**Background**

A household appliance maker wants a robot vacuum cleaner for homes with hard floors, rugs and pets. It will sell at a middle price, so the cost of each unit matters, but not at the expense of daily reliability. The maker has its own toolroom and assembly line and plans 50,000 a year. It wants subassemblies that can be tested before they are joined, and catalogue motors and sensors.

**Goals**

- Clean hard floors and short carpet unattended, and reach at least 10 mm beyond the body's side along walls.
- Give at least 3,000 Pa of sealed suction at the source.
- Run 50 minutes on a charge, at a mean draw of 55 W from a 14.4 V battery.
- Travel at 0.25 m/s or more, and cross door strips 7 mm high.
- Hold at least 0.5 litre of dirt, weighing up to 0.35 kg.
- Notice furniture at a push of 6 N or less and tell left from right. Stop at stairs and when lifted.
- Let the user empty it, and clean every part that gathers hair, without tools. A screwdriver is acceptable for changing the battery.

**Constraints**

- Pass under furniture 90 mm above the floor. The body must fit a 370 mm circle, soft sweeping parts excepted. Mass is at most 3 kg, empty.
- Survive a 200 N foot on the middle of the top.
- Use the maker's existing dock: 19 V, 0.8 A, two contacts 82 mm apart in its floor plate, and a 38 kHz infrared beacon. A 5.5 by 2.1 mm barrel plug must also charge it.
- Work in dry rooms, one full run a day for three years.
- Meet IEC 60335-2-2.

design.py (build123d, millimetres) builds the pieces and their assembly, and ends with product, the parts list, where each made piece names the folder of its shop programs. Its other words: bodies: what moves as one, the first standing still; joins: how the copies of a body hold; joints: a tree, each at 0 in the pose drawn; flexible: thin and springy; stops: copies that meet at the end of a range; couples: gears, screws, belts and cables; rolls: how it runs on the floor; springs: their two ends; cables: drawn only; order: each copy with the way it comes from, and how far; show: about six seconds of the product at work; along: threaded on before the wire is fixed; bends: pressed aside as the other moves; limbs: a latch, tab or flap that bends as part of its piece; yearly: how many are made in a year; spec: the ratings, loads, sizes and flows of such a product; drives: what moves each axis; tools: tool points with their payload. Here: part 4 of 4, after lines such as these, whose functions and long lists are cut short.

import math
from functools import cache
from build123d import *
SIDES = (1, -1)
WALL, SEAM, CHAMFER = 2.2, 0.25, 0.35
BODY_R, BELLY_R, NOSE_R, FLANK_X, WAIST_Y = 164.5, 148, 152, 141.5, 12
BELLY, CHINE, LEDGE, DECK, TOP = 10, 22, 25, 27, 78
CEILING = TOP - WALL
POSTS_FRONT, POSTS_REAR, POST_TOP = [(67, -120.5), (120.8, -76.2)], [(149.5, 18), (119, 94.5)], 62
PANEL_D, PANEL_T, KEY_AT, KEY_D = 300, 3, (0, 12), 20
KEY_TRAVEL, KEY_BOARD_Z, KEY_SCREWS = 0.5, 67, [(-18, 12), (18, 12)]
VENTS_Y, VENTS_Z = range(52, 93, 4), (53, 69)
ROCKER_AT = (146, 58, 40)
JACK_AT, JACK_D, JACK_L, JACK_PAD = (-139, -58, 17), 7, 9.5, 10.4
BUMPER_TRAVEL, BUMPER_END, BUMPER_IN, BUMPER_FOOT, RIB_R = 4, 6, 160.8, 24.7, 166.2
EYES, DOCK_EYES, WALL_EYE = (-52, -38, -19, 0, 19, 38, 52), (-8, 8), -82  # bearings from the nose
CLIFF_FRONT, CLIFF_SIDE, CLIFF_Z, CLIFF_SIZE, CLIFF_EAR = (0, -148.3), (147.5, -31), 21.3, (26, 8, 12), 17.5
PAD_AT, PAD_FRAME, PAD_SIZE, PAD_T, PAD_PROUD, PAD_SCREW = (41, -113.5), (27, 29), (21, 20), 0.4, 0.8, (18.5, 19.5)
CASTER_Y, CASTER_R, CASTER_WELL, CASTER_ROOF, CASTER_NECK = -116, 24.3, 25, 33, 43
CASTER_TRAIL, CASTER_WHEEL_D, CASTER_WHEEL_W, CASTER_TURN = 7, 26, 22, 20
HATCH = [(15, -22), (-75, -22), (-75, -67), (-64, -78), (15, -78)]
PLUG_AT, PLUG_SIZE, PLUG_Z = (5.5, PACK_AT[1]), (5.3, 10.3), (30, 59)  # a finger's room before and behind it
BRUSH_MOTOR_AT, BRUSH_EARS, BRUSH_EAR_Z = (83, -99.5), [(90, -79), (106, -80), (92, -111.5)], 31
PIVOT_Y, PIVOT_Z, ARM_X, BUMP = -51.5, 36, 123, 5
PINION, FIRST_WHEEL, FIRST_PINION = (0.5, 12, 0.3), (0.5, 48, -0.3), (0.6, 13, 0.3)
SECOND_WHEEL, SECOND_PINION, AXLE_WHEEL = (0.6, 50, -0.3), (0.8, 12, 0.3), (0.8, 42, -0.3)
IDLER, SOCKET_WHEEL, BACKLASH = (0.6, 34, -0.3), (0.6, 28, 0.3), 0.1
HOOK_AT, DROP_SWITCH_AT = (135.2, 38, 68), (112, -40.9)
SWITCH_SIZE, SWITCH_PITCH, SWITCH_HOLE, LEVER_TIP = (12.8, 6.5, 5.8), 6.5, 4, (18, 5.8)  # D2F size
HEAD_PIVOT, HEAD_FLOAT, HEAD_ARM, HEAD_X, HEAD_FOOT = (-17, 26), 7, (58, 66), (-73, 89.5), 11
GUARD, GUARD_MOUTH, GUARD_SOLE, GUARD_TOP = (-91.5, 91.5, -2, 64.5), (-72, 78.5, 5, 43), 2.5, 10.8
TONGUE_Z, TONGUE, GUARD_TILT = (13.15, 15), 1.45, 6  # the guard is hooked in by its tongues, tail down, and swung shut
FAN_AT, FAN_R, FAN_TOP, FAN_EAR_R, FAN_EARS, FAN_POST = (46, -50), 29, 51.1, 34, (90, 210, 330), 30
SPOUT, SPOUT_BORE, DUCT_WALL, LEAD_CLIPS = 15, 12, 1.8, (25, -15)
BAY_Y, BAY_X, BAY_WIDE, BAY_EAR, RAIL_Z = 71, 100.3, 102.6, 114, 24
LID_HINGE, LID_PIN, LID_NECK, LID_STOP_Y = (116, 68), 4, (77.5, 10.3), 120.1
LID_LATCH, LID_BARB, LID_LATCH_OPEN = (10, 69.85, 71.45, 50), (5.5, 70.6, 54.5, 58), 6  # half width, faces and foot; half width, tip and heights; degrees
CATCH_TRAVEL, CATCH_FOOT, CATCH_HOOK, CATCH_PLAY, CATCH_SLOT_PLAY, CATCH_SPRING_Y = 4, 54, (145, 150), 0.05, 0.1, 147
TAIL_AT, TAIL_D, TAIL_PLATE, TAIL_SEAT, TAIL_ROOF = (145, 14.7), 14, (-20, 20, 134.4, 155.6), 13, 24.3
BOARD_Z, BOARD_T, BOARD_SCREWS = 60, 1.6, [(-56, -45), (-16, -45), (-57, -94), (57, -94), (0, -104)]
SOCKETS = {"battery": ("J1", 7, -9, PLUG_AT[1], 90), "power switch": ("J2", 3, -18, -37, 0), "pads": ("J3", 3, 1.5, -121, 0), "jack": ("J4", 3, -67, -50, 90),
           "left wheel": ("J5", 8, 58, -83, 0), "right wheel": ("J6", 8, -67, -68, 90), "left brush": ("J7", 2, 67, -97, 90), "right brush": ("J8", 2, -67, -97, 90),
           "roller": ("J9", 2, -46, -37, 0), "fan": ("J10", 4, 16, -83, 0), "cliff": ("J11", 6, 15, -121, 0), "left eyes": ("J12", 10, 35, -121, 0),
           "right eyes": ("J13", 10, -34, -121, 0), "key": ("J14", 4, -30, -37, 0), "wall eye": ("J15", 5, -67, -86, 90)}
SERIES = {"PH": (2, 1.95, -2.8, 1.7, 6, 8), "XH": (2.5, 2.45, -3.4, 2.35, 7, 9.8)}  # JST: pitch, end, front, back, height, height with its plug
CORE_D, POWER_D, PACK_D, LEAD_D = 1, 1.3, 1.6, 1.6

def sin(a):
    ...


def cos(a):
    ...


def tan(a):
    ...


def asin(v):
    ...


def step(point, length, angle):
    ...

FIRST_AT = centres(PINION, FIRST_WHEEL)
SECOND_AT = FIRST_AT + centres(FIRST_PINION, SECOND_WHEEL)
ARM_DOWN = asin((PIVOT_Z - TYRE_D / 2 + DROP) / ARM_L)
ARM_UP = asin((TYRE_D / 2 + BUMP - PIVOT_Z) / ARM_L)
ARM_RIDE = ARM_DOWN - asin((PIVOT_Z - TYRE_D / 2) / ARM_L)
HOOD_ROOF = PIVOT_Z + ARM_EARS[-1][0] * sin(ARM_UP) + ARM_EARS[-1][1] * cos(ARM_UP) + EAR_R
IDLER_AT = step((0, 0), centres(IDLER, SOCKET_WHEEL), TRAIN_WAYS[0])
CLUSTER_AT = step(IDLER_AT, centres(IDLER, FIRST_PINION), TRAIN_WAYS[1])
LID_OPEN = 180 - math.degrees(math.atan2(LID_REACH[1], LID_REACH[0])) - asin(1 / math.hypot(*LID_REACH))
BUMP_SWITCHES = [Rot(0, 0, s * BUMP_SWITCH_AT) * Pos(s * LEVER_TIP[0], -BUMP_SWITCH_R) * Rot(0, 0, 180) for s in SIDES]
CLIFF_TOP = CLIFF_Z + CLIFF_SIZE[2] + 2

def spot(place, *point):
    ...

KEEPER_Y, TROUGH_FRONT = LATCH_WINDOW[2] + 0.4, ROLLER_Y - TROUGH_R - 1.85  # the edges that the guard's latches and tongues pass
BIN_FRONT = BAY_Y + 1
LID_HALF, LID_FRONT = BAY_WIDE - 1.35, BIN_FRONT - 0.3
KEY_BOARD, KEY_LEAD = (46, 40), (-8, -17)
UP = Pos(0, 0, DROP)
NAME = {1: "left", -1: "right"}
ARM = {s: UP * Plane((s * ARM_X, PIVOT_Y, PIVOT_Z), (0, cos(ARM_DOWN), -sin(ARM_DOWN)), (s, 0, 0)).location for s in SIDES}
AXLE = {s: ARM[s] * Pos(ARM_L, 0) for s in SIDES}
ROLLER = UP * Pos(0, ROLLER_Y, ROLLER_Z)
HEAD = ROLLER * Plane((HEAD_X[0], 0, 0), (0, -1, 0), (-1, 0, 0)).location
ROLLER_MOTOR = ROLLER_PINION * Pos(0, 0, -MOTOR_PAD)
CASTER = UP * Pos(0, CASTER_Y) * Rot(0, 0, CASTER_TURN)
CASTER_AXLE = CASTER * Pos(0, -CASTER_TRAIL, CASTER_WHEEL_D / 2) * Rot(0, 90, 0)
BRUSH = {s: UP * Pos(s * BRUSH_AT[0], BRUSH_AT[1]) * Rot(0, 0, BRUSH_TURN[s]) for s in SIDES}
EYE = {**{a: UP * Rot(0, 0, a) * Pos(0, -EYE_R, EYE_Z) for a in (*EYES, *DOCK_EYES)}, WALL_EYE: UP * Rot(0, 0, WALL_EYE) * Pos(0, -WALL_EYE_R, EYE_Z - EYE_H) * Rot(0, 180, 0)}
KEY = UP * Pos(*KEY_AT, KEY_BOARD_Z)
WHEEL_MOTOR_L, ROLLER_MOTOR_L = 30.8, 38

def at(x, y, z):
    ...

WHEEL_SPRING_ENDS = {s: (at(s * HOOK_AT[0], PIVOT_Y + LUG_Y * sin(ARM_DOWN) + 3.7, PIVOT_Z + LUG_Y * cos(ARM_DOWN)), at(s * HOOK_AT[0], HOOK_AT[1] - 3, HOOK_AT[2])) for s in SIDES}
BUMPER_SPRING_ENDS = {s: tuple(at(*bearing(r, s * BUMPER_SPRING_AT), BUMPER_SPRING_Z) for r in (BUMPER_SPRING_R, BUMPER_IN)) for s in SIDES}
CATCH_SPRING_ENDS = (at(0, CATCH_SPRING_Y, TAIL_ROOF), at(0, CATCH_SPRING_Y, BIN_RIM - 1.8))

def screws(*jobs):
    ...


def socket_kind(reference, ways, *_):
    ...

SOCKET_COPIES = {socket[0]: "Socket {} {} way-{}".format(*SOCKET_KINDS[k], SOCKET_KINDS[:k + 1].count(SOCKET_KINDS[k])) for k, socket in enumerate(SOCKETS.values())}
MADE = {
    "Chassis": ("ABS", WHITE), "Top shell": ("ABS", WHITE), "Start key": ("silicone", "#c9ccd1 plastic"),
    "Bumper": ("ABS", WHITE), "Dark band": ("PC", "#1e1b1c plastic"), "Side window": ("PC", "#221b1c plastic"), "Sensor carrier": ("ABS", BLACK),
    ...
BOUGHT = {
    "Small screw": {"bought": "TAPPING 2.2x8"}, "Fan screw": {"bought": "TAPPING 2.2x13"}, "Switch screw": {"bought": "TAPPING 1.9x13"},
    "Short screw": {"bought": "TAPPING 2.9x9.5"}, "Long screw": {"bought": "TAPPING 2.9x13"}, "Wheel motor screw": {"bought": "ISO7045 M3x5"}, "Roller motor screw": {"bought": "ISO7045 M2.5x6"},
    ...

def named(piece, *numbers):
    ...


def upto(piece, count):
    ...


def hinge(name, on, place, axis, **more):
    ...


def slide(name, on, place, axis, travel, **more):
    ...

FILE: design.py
def geared(follows, drive, gear, other, copy, other_copy):
    return {"follows": follows, "drive": drive, "ratio": -other[1] / gear[1], "between": [copy, other_copy]}


def put(names, way=None, travel=40, **more):
    return {"put": [names] if isinstance(names, str) else names, **({"from": way, "travel": travel} if way else {}), **more}


def group(name, *steps):
    return {"group": name, "steps": list(steps)}


ABOVE, BELOW, FRONT, REAR, LEFT, RIGHT = (0, 0, 1), (0, 0, -1), (0, -1, 0), (0, 1, 0), (1, 0, 0), (-1, 0, 0)
HANDS = [(s, NAME[s], k) for k, s in enumerate(SIDES, 1)]
STRIPS = [f"Bumper strip {side}-1" for side in NAME.values()]
LID_SEALS = [f"Lid seal {side}-1" for side in NAME.values()]
TUFT_COPIES = {k: named("Bristle tuft", 3 * k - 2, 3 * k - 1, 3 * k) for k in (1, 2)}


def arm_steps(s, side, k):
    out, inward = (s, 0, 0), (-s, 0, 0)
    return [group(f"{side} lid", put(f"Arm lid {side}-1"), put(f"Small bush-{k}", inward)),
            group(f"{side} wheel", put(f"Wheel hub-{k}"), put(f"Tyre-{k}", in_place="poured")),
            group(f"{side} arm", put(f"Arm case-{k}"), put([f"Axle bearing outer ring-{k}", f"Axle bearing inner ring-{k}"], out), put(named("Gear pin", 2 * k - 1, 2 * k), out),
                  put([f"Wheel motor-{k}", f"Wheel motor rotor-{k}", f"Wheel encoder-{k}", f"Wheel pinion-{k}"], inward), put(named("Wheel motor washer", 2 * k - 1, 2 * k), out), put(screws(f"{side} motor"), out),
                  put([f"Axle gear-{k}", f"First gear-{k}"], out), put(f"Second gear-{k}", out), put(f"@{side} lid", out), put(screws(f"{side} arm lid"), out),
                  put(f"@{side} wheel", inward), put(screws(f"{side} hub"), inward)),
            group(f"{side} housing", put(f"Wheel housing {side}-1"), put(f"Arm buffer-{k}", BELOW, 60)),
            group(f"{side} brush drive", put(f"Brush cover {side}-1"), put([f"Brush gearmotor {side}-1", f"Brush shaft {side}-1"], ABOVE), put(screws(f"{side} gearmotor"), ABOVE)),
            group(f"{side} brush", put([f"Brush core-{k}", *TUFT_COPIES[k]]), put(f"Brush hub-{k}", in_place="poured")),
            group(f"{side} pad", put(f"Pad frame-{k}"), put(f"Charging pad-{k}", BELOW, 15))]


ORDER = [
    *(step for hand in HANDS for step in arm_steps(*hand)),
    group("caster axle", put("Caster axle-1"), put("Caster ring-1", tuple(Plane(CASTER_AXLE).z_dir))),
    group("caster", put("Caster swivel-1"), put("Caster stem-1", BELOW), put("Caster clip-1", ABOVE, 10), put("Caster wheel-1", BELOW), put("@caster axle", tuple(-Plane(CASTER_AXLE).z_dir), 45)),
    group("gear lid", put("Roller gear lid-1"), put("Small bush-3", LEFT)),
    group("head", put("Roller gear case-1"), put("Socket bush-1", RIGHT), put(["Roller motor-1", "Roller motor rotor-1", "Roller pinion-1"], LEFT), put(upto("Roller motor washer", 2), RIGHT), put(screws("roller motor"), RIGHT),
          put(named("Gear pin", 5, 6), RIGHT), put(["First gear-3", "Socket gear-1"], RIGHT), put("Idler gear-1", RIGHT), put("@gear lid", RIGHT), put(screws("gear lid"), RIGHT),
          put("Roller housing-1", LEFT), put(screws("gear case"), RIGHT)),
    group("roller", put("Roller core-1"), put(upto("Roller blade", 2), in_place="poured"), put("Bristle strip-1", FRONT), put("Bristle strip-2", REAR),
          put(["Roller bearing outer ring-1", "Roller bearing inner ring-1"], LEFT), put("Roller cap-1", LEFT)),
    group("guard", put("Roller guard-1"), put(["Scraper lip-1", *upto("Skid", 2)], BELOW), put(upto("Guard wire", 2), BELOW)),
    group("fan", put(["Fan-1", "Fan impeller-1"]), put(upto("Fan grommet", 3), ABOVE), put("Fan gasket-1", ABOVE)),
    group("fan duct", put("Fan duct-1"), put("Fan duct lid-1", ABOVE)),
    group("exhaust lid", put("Exhaust lid-1"), put("Exhaust lining-1", BELOW)),
    group("exhaust", put("Exhaust duct-1"), put("@exhaust lid", ABOVE), put("Spout gasket-1", FRONT)),
    group("main board", put("Main board-1"), put(list(SOCKET_COPIES.values()), ABOVE)),
    group("key board", put("Key board-1"), put("Tact switch-1", ABOVE)),
    group("carrier", put("Sensor carrier-1"), put(upto("Proximity sensor", len(EYES)) + upto("Dock receiver", 2), BELOW), put(screws("eyes"), BELOW),
          *(put([f"Microswitch-{k}", f"Bump switch lever-{k - 2}"], ABOVE) for k in (3, 4)), put(screws("bump switches"), ABOVE)),
    group("top", put("Top shell-1"), put("Top panel-1", ABOVE), put("Start key-1", BELOW), put("@key board", BELOW), put(screws("key board"), BELOW)),
    group("bumper", put("Bumper-1"), put("Dark band-1", FRONT), put("Side window-1", RIGHT)),
    group("bin lid", put("Bin lid-1"), put(LID_SEALS, BELOW), put(["Filter-1", "Filter seal-1"], BELOW)),
    group("bin top", put("Bin top-1"), put("Hinge seal-1", FRONT, 30)),
    group("bin", put("Bin-1"), put("Tail wheel-1", BELOW), put("Tail plate-1", BELOW), put("Inlet flap-1", REAR, 10), put("Catch spring-1", ABOVE, 60), put("Bin catch-1", ABOVE),
          put("@bin lid", ABOVE), put("@bin top", ABOVE), put(screws("bin top"), BELOW, 70)),
    put("Chassis-1"), put(["@left pad", "@right pad"], ABOVE, 70), put(screws("pads"), ABOVE, 70), put(upto("Cliff sensor", 3), ABOVE, 70), put(screws("cliff sensors"), ABOVE, 70),
    put("Charging socket-1", path=[(10, 0, 0), (0, 0, 60)]), put("Power switch-1", LEFT), put("Battery plug-1", ABOVE),
    put(["Wheel cover left-1", "Wheel cover right-1"], BELOW), put(screws("wheel covers"), BELOW), put(["@left brush drive", "@right brush drive"], BELOW, 50), put(screws("brush covers"), BELOW),
    put(["@left arm", "@right arm"], ABOVE, 100), put(["@left housing", "@right housing"], ABOVE, 80), put(screws("wheel housings"), ABOVE, 70),
    *(put([f"Microswitch-{k}", f"Drop switch lever-{k}"], ABOVE) for k in (1, 2)), put(screws("drop switches"), ABOVE), put(upto("Wheel spring", 2), ABOVE),
    put(f"Proximity sensor-{len(EYES) + 1}", ABOVE), put(screws("wall eye"), ABOVE),
    put("@caster", BELOW, 50),
    put("@head", ABOVE, 80), put("Pivot cap-1", ABOVE, 60), put("Pivot cap-2", path=[(-8, 0, 0), (0, -5, 0), (0, 0, 60)]), put(screws("pivot caps"), ABOVE, 60), put("Soft duct-1", REAR), put("Duct collar-1", REAR), put(["Inlet gasket-1", "Outlet gasket-1"], REAR),
    put("@fan", ABOVE, 70), put(upto("Fan washer", 3), ABOVE), put(screws("fan"), ABOVE, 60), put("@exhaust", ABOVE, 50), put(screws("exhaust"), ABOVE),
    put("@fan duct", path=[(0, -2.5, 0), (0, 0, 40)]), put(screws("fan duct"), ABOVE),
    put("@main board", ABOVE), put(screws("main board"), ABOVE), put(upto("Bumper spring", 2), ABOVE, 60), put("@carrier", ABOVE, 60), put("@bin", REAR, 110), put("@top", ABOVE, 60), put(screws("top shell"), BELOW, 70),
    put("@bumper", FRONT, 180), *(put(strip, BELOW) for strip in STRIPS), put(screws("strip"), BELOW),
    put("Battery pad-1", BELOW, 60), put("Battery-1", BELOW, 60),
    put("Battery hatch-1", turn={"at": at(0, HATCH[0][1] - SEAM, BELLY), "axis": LEFT, "angle": 20}, path=[(0, -7 * cos(20), -7 * sin(20)), (0, 0, -30)]), put(screws("hatch"), BELOW),
    put("@roller", path=[(5, 0, 0), (0, 0, -50)]),
    put("@guard", turn={"at": at(0, TROUGH_FRONT + TONGUE / 2, TONGUE_Z[0]), "axis": RIGHT, "angle": GUARD_TILT}, path=[(0, -TONGUE - 0.1, 0), (0, 0, -40)]), put(["@left brush", "@right brush"], BELOW)]

RUN_Z = CEILING - 1.3


def cable(corners, finish, d, aside=(0, 0), moves=None):
    """Round the corners, and so far aside of them at its end. The first corner may ride on a body."""
    way, shift = [Vector(at(*p)) for p in corners][::-1], Vector(*aside)
    through = [(way[0] + shift, (way[1] - way[0]).normalized())]
    for a, b, c in zip(way, way[1:], way[2:]):
        u, v = (b - a).normalized(), (c - b).normalized()
        reach = (3 * d + abs(shift.dot(u.cross(v).normalized().cross(u)))) * tan(u.get_angle(v) / 2)
        through.append((b - u * reach + shift, u))
        shift = shift.rotate(Axis((0, 0, 0), u.cross(v)), u.get_angle(v))
        through.append((b + v * reach + shift, v))
    through.append((way[-1] + shift, v))
    return {"d": d, "finish": f"{finish} plastic", "through": [[moves if moves and k < 3 else "frame", tuple(p), tuple(-u)] for k, (p, u) in enumerate(through[::-1])]}


def lead(socket, corners, finish, moves=None, d=LEAD_D, aside=0):
    """From a part, round the corners and along under the top, down into its plug."""
    _, _, x, y, turn = SOCKETS[socket]
    plug = BOARD_Z + BOARD_T + SERIES[socket_kind(*SOCKETS[socket])[0]][-1] - 1.5
    return cable([*corners, (x, y, RUN_Z), (x, y, plug)], finish, d, step((0, 0), aside, turn), moves)


def cores(count, d):
    """The colours and places of cores that lie side by side."""
    colours = ("red", "black", "white")[:count] if count < 4 else ("red",) * (count // 2) + ("white",) + ("black",) * (count // 2)
    return [(finish, (k - (count - 1) / 2) * (d + 0.1)) for k, finish in enumerate(colours)]


def bundle(socket, corners, count=2, moves=None, d=CORE_D):
    return [lead(socket, corners, finish, moves, d, aside) for finish, aside in cores(count, d)]


def core(socket, corners, s, moves=None, d=CORE_D):
    """One of two cores that start from terminals of their own."""
    return lead(socket, corners, "red" if s > 0 else "black", moves, d, s * (d + 0.1) / 2)


def on_chassis(place, *point):
    return spot(UP.inverse() * place, *point)


def rising(*corners):
    return [*corners, (*corners[-1][:2], RUN_Z)]


def over_housing(s):
    return [(s * 146, -47, 68), (s * 142, -62, 68), (s * 127, -71, 69), (s * 112, -71, RUN_Z)]


def side_leads(s, side, k):
    (x, y), pad_x = DROP_SWITCH_AT, PAD_AT[0] - PAD_SIZE[1] / 2 + PAD_T / 2
    return [*bundle(f"{side} wheel", rising(on_chassis(ARM[s], 14, 0, -38), on_chassis(ARM[s], 14, 0, -44.5)), 3, f"{side} arm"),
            lead(f"{side} wheel", rising(*((s * u, y + SWITCH_SIZE[1] + 1.2, HOOD_ROOF + 5) for u in (x - 5, 96))), "blue"),
            *bundle(f"{side} brush", rising((s * 84, -91, 47.5))),
            core("pads", rising((s * pad_x, PAD_AT[1], 19.5), (s * pad_x, PAD_AT[1], 42), (s * 11, -130.5, 42)), s),
            lead("cliff", [(s * CLIFF_SIDE[0], -36, CLIFF_TOP), (s * CLIFF_SIDE[0], -36, 68), *over_housing(s)], "yellow"),
            lead(f"{side} eyes", [spot(BUMP_SWITCHES[k - 1], 0, v, z) for v, z in ((-7.8, POST_TOP + 5), (-13, POST_TOP + 5), (-22, RUN_Z))], "blue")]


# Rails. Pack 14.4 V (16.8 charged), 5 A with every motor at its rating and 7.8 A with all stalled: a 10 A plug in its bay, three cores and three 3 A pins a pole
# on J1, an 8 A fuse, and the main transistor Q3, whose gate the power switch on J2 pulls. 3.3 V, 0.5 A, from the step-down converter U2, which the pack or the dock feeds.
# Charge 19 V, 0.8 A: pads J3 or socket J4, through a diode each, a 1.5 A fuse and the charger U6. It needs no controller: it wakes a flat pack, ends at 16.8 V and reads the thermistor.
# Wheel motors, limited to 0.77 A, which gives the peak torque: bridges U4 and U5 (3.6 A) on J5 and J6, which also take the encoders and the drop switches. A bridge brakes by shorting its motor.
# Roller, 1.2 A, limited to 2.06 A, which gives the peak torque: bridge U8 on J9 (3 A). Side brushes, 0.3 A, 0.75 A stalled: Q1 and Q2 on J7 and J8, each behind a resettable fuse.
# The controller reads all three currents at their shunts and stops a jammed brush within a second. Fan, 2.5 A, with its own driver: J10 (3 A).
# Cliff sensors: J11. Proximity sensors, dock receivers and bump switches: J12 and J13. Wall sensor: J15. Start key and lights: J14, by a loop that lets the top be lifted 200.
# The power switch cuts all drives; a dropped wheel, a cliff or the start key stops them through the controller U1.
PACK_LEAD = [(-1.5, -63, 42), *((PLUG_AT[0], y, z) for y, z in ((-63, 42), (-63, 15), (-34, 15), (-34, 25), (PLUG_AT[1], 25), (PLUG_AT[1], PLUG_Z[0] + 0.5)))]
CABLES = [
    *(cable for hand in HANDS for cable in side_leads(*hand)),
    *(cable(PACK_LEAD, finish, PACK_D, (aside, 0)) for finish, aside in cores(3, PACK_D)),
    *bundle("battery", rising((*PLUG_AT, PLUG_Z[1])), 7, d=POWER_D),
    *(core("power switch", [*rising(*((x, ROCKER_AT[1] + s, ROCKER_AT[2] + s * 2.5) for x in (ROCKER_AT[0] - 12.5, 73 + s))),
                            *((FAN_AT[0] + s * 0.55, y, RUN_Z) for y in (LEAD_CLIPS[0] + 15, LEAD_CLIPS[1] - 13))], s) for s in SIDES),
    *bundle("jack", rising((JACK_AT[0] + JACK_L, *JACK_AT[1:]), (-120, *JACK_AT[1:]), (-109, PIVOT_Y, JACK_AT[2]), (-90, PIVOT_Y, JACK_AT[2]), (-80, PIVOT_Y, 23))),
    *(core("roller", rising(*(on_chassis(ROLLER_MOTOR, s * 9, 0, -ROLLER_MOTOR_L - z) for z in (2, 7 + s))), s, "head") for s in SIDES),
    *bundle("fan", rising((38, -61.5, 25), (29, -74.5, 25), (7, -74.5, 25)), 3),
    lead("cliff", rising((-6, -146, CLIFF_TOP), (-6, -146, 41), (-6, -131, 41)), "yellow"),
    *(core("key", rising(*(on_chassis(KEY, KEY_LEAD[0] + s * 5.4, y, z) for y, z in ((KEY_LEAD[1], 0), (KEY_LEAD[1], -8), (46 + s, -8))), *((-52 - s, y, KEY_BOARD_Z - 8) for y in (KEY_AT[1] + 46 + s, 25))), s) for s in SIDES),
    lead("wall eye", [on_chassis(EYE[WALL_EYE], -5.5, 5, -5), (-150, -37, 50), (-150, -37, 68), *over_housing(-1)], "white"),
    *(lead("left eyes" if a >= 0 else "right eyes", rising(on_chassis(EYE[a], 4.4, 8, -4.2), on_chassis(EYE[a], 4.4, 17.5, -4.2)), "white") for a in (*EYES, *DOCK_EYES))]

product = {
    "name": "Robot vacuum cleaner",
    "yearly": 50000,
    "pieces": {**{name: {"folder": name.lower().replace(" ", "_"), "material": material, "finish": finish, **({"flexible": True} if name == "Inlet flap" else {})} for name, (material, finish) in MADE.items()}, **BOUGHT},
    "bodies": {
        "frame": ["Chassis-1"],
        **{name: members for s, side, k in HANDS for name, members in {
            f"{side} arm": [*(f"{piece}-{k}" for piece in ("Arm case", "Wheel motor", "Wheel encoder", "Axle bearing outer ring", "Small bush")), f"Arm lid {side}-1",
                            *named("Gear pin", 2 * k - 1, 2 * k), *named("Wheel motor washer", 2 * k - 1, 2 * k), *screws(f"{side} arm lid", f"{side} motor")],
            f"{side} wheel": [*(f"{piece}-{k}" for piece in ("Axle gear", "Axle bearing inner ring", "Wheel hub", "Tyre")), *screws(f"{side} hub")],
            f"{side} second gear": [f"Second gear-{k}"], f"{side} first gear": [f"First gear-{k}"], f"{side} rotor": [f"Wheel motor rotor-{k}", f"Wheel pinion-{k}"],
            f"{side} brush": [f"Brush shaft {side}-1", f"Brush core-{k}", f"Brush hub-{k}", *TUFT_COPIES[k]]}.items()},
        "caster": ["Caster swivel-1", "Caster stem-1", "Caster clip-1", "Caster axle-1", "Caster ring-1"], "caster wheel": ["Caster wheel-1"], "key": ["Start key-1"],
        "head": ["Roller housing-1", "Roller gear case-1", "Roller gear lid-1", "Socket bush-1", "Small bush-3", *named("Gear pin", 5, 6), "Roller motor-1", "Roller cap-1", "Roller bearing inner ring-1",
                 "Roller guard-1", *upto("Guard wire", 2), "Scraper lip-1", *upto("Skid", 2), *upto("Roller motor washer", 2), *screws("gear lid", "gear case", "roller motor")],
        "roller": ["Roller core-1", "Socket gear-1", "Roller bearing outer ring-1", *upto("Roller blade", 2), *upto("Bristle strip", 2)],
        "idler": ["Idler gear-1"], "roller cluster": ["First gear-3"], "roller rotor": ["Roller motor rotor-1", "Roller pinion-1"], "fan": ["Fan impeller-1"],
        "bumper": ["Bumper-1", "Dark band-1", "Side window-1", *STRIPS, *screws("strip")],
        "bin": ["Bin-1", "Bin top-1", "Hinge seal-1", "Inlet flap-1", "Tail plate-1", "Catch spring-1", *screws("bin top")], "bin lid": ["Bin lid-1", "Filter-1", "Filter seal-1", *LID_SEALS], "catch": ["Bin catch-1"], "tail wheel": ["Tail wheel-1"]},
    "joins": [  # each bearing and small bush is also trapped between a shoulder and the piece that it carries
        *(pair for s, side, k in HANDS for pair in [
            [f"Tyre-{k}", f"Wheel hub-{k}", "overmould"], [f"Small bush-{k}", f"Arm lid {side}-1", "press"],
            [f"Axle bearing outer ring-{k}", f"Arm case-{k}", "press"], [f"Arm buffer-{k}", f"Wheel housing {side}-1", "glue"],
            [f"Brush core-{k}", f"Brush shaft {side}-1", "snap"], *([f"Brush hub-{k}", copy, "overmould"] for copy in (f"Brush core-{k}", *TUFT_COPIES[k])), [f"Charging pad-{k}", f"Pad frame-{k}", "snap"],
            [f"Lid seal {side}-1", "Bin lid-1", "glue"], [f"Roller blade-{k}", "Roller core-1", "overmould"], [f"Bristle strip-{k}", "Roller core-1", "glue"], [f"Guard wire-{k}", "Roller guard-1", "glue"], [f"Skid-{k}", "Roller guard-1", "glue"]]),
        ["Small bush-3", "Roller gear lid-1", "press"], ["Socket bush-1", "Roller gear case-1", "press"],
        ["Roller bearing outer ring-1", "Roller core-1", "press"], ["Roller bearing inner ring-1", "Roller cap-1", "press"], ["Roller guard-1", "Roller housing-1", "snap"], ["Scraper lip-1", "Roller guard-1", "glue"],
        ["Caster stem-1", "Caster swivel-1", "press"], ["Caster ring-1", "Caster axle-1", "press"], ["Caster ring-1", "Caster swivel-1", "press"], ["Dark band-1", "Bumper-1", "glue"], ["Side window-1", "Bumper-1", "glue"],
        ["Battery plug-1", "Chassis-1", "snap"], ["Power switch-1", "Chassis-1", "snap"], ["Battery pad-1", "Chassis-1", "glue"], ["Soft duct-1", "Chassis-1", "press"], ["Outlet gasket-1", "Chassis-1", "glue"], ["Inlet gasket-1", "Chassis-1", "glue"],
        ["Fan gasket-1", "Fan-1", "glue"], ["Fan duct lid-1", "Fan duct-1", "weld"], ["Tail plate-1", "Bin-1", "glue"], ["Filter seal-1", "Bin lid-1", "press"], ["Hinge seal-1", "Bin top-1", "glue"],
        ["Duct collar-1", "Soft duct-1", "press"], ["Exhaust lid-1", "Exhaust duct-1", "weld"], ["Exhaust lining-1", "Exhaust lid-1", "glue"], ["Spout gasket-1", "Exhaust duct-1", "glue"],
        ["Top panel-1", "Top shell-1", "glue"],  # by elastic acrylic tape, which lets the shell grow under the glass
        ["Bin top-1", "Bin-1", "weld"],  # by ultrasound, all round its rim, so that it is airtight
        ["Inlet flap-1", "Bin-1", "glue"],  # along its top edge only: the air bends it open
        ["Tact switch-1", "Key board-1", "solder"], *([copy, "Main board-1", "solder"] for copy in SOCKET_COPIES.values())],
    "joints": [
        *(joint for s, side, k in HANDS for joint in [
            hinge(f"{side} arm", "frame", spot(ARM[s], 0, 0, 0), LEFT, range=[0, ARM_DOWN + ARM_UP], holds_by="load"),
            hinge(f"{side} wheel", f"{side} arm", spot(AXLE[s], 0, 0, 0), LEFT), hinge(f"{side} second gear", f"{side} arm", spot(ARM[s], SECOND_AT, 0, 5), LEFT),
            hinge(f"{side} first gear", f"{side} arm", spot(ARM[s], FIRST_AT, 0, 5), LEFT), hinge(f"{side} rotor", f"{side} arm", spot(ARM[s], 0, 0, 0), LEFT),
            hinge(f"{side} brush", "frame", spot(BRUSH[s], 0, 0, BRUSH_EAR_Z), ABOVE)]),
        hinge("caster", "frame", spot(CASTER, 0, 0, CASTER_ROOF), ABOVE), hinge("caster wheel", "caster", spot(CASTER_AXLE, 0, 0, 0), tuple(Plane(CASTER_AXLE).z_dir)),
        hinge("head", "frame", at(0, *HEAD_PIVOT), LEFT, range=[0, HEAD_FLOAT], holds_by="load"), hinge("roller", "head", spot(ROLLER, 0, 0, 0), LEFT),
        hinge("idler", "head", spot(HEAD, *IDLER_AT, 8), LEFT), hinge("roller cluster", "head", spot(HEAD, *CLUSTER_AT, 5), LEFT), hinge("roller rotor", "head", spot(ROLLER_MOTOR, 0, 0, 0), LEFT),
        hinge("fan", "frame", at(*FAN_AT, FAN_POST), ABOVE),
        slide("bumper", "frame", at(0, -NOSE_R, DECK), REAR, BUMPER_TRAVEL),  # it also gives to either side, and then trips only that side's switch
        slide("bin", "frame", at(0, BIN_FRONT, RAIL_Z), REAR, 100, comes_out=True, after={"catch": CATCH_TRAVEL}), slide("catch", "bin", at(0, CATCH_SPRING_Y, CATCH_FOOT), BELOW, CATCH_TRAVEL),
        hinge("bin lid", "bin", at(0, *LID_HINGE), RIGHT, range=[0, LID_OPEN], after={"catch": CATCH_TRAVEL, "bin": 100, "lid latch": LID_LATCH_OPEN}, holds_by=["Bin lid-1", "Bin-1"]), hinge("tail wheel", "bin", at(0, *TAIL_AT), LEFT),
        slide("key", "frame", at(*KEY_AT, CEILING), BELOW, KEY_TRAVEL, holds_by=["Start key-1", "Key board-1"])],  # its skirt stays, and its web bends
    "limbs": [{"name": "lid latch", "of": "Bin lid-1", "box": [(-LID_LATCH[0] - 1, BAY_Y - 4, LID_LATCH[3] - 1), (LID_LATCH[0] + 1, LID_FRONT - 0.1, LID_HINGE[1] - 1.5)],
               "at": at(0, sum(LID_LATCH[1:3]) / 2, LID_HINGE[1] - 1.5), "axis": RIGHT, "range": [0, LID_LATCH_OPEN]}],
    "stops": [
        *(stop for s, side, k in HANDS for stop in [{"joint": f"{side} arm", "at": 0, "between": [f"Arm lid {side}-1", "Chassis-1"]},
                                                    {"joint": f"{side} arm", "at": ARM_DOWN + ARM_UP, "between": [f"Arm lid {side}-1", f"Wheel housing {side}-1"]}]),
        {"joint": "head", "at": 0, "between": ["Roller housing-1", "Chassis-1"]}, {"joint": "head", "at": HEAD_FLOAT, "between": ["Roller housing-1", "Fan duct-1"]},
        {"joint": "bumper", "at": 0, "between": [STRIPS[0], "Chassis-1"]}, {"joint": "bumper", "at": BUMPER_TRAVEL, "between": ["Bumper-1", "Chassis-1"]},
        {"joint": "catch", "at": 0, "between": ["Bin catch-1", "Bin top-1"]}, {"joint": "catch", "at": CATCH_TRAVEL, "between": ["Bin catch-1", "Bin-1"]},
        {"joint": "key", "at": 0, "between": ["Start key-1", "Top shell-1"]}, {"joint": "key", "at": KEY_TRAVEL, "between": ["Start key-1", "Tact switch-1"]},
        {"joint": "bin lid", "at": 0, "between": ["Bin lid-1", "Bin-1"]}, {"joint": "bin lid", "at": LID_OPEN, "between": ["Bin lid-1", "Bin top-1"]}],
    "couples": [
        *(couple for s, side, k in HANDS for couple in [
            geared(f"{side} second gear", f"{side} wheel", SECOND_PINION, AXLE_WHEEL, f"Second gear-{k}", f"Axle gear-{k}"),
            geared(f"{side} first gear", f"{side} second gear", FIRST_PINION, SECOND_WHEEL, f"First gear-{k}", f"Second gear-{k}"),
            geared(f"{side} rotor", f"{side} first gear", PINION, FIRST_WHEEL, f"Wheel pinion-{k}", f"First gear-{k}")]),
        geared("idler", "roller", IDLER, SOCKET_WHEEL, "Idler gear-1", "Socket gear-1"), geared("roller cluster", "idler", FIRST_PINION, IDLER, "First gear-3", "Idler gear-1"),
        geared("roller rotor", "roller cluster", PINION, FIRST_WHEEL, "Roller pinion-1", "First gear-3")],
    "drives": [
        *(drive for s, side, k in HANDS for drive in [
            {"joint": f"{side} wheel", "by": [f"Wheel motor-{k}", f"Wheel motor rotor-{k}"], "rated": 0.2, "peak": 0.6, "speed": 490},
            {"joint": f"{side} brush", "by": [f"Brush gearmotor {side}-1", f"Brush shaft {side}-1"], "rated": 0.04, "peak": 0.1, "speed": 900}]),
        {"joint": "roller", "by": ["Roller motor-1", "Roller motor rotor-1"], "rated": 0.05, "peak": 0.15, "speed": 7700},
        {"joint": "fan", "by": ["Fan-1", "Fan impeller-1"], "rated": 0.0072, "peak": 0.02, "speed": 180000}],
    "tools": [{"on": "Bin-1", "at": at(0, 110, 30), "payload_kg": 0.35}],
    "rolls": {"along": FRONT, "wheels": [[f"{side} wheel", f"Tyre-{k}"] for s, side, k in HANDS]},
    "springs": [
        *(spring for s, side, k in HANDS for spring in [
            {"copy": f"Wheel spring-{k}", "from": [f"{side} arm", WHEEL_SPRING_ENDS[s][0]], "to": ["frame", WHEEL_SPRING_ENDS[s][1]]},
            {"copy": f"Bumper spring-{k}", "from": ["frame", BUMPER_SPRING_ENDS[s][0]], "to": ["bumper", BUMPER_SPRING_ENDS[s][1]]}]),
        {"copy": "Catch spring-1", "from": ["bin", CATCH_SPRING_ENDS[0]], "to": ["catch", CATCH_SPRING_ENDS[1]]}],
    "bends": [
        *(pair for s, side, k in HANDS for pair in [[f"Drop switch lever-{k}", f"Arm lid {side}-1"], [f"Bump switch lever-{k}", "Bumper-1"], [f"Arm buffer-{k}", f"Arm case-{k}"], [f"Lid seal {side}-1", "Bin-1"]]),
        ["Soft duct-1", "Roller housing-1"],  # its cuff is bonded behind the nozzle's bead and goes with the head, and the folds take the float
        ["Soft duct-1", "Roller guard-1"], ["Hinge seal-1", "Bin lid-1"], ["Start key-1", "Key board-1"]],
    "cables": CABLES,
    "order": ORDER,
    "show": [
        {"move": {"key": KEY_TRAVEL}, "seconds": 0.2},
        {"move": {"key": 0, "left arm": ARM_RIDE, "right arm": ARM_RIDE, "head": HEAD_FLOAT, "caster": 180 - CASTER_TURN}, "seconds": 0.7},
        {"move": {"left arm": 0, "right arm": 0, "head": 0}, "seconds": 0.5},
        {"move": {"roll": 330, "caster wheel": -1450, "left brush": -900, "right brush": 900, "roller": 1800, "fan": 3600}, "seconds": 2.2, "steady": True},
        {"move": {"bumper": BUMPER_TRAVEL}, "seconds": 0.3},
        {"move": {"roll": 220, "bumper": 0, "caster": -CASTER_TURN, "caster wheel": -1930, "left brush": -1440, "right brush": 1440, "roller": 2880, "fan": 5760}, "seconds": 1.2, "steady": True},
        {"move": {"catch": CATCH_TRAVEL}, "seconds": 0.3}, {"move": {"bin": 30}, "seconds": 0.7}],
    "spec": {"size": [331, 330, None], "grams": 2700, "volts": 14.4, "watts": 55, "run_hours": 0.83,
             "flows": [{"of": "air", "in": at(0, GUARD_MOUTH[3] - 3, BELLY), "out": at(*step((0, 0), BODY_R - 1.2, asin(VENTS_Y[5] / (BODY_R - 1.2))), sum(VENTS_Z) / 2), "bore": 10}]},
}
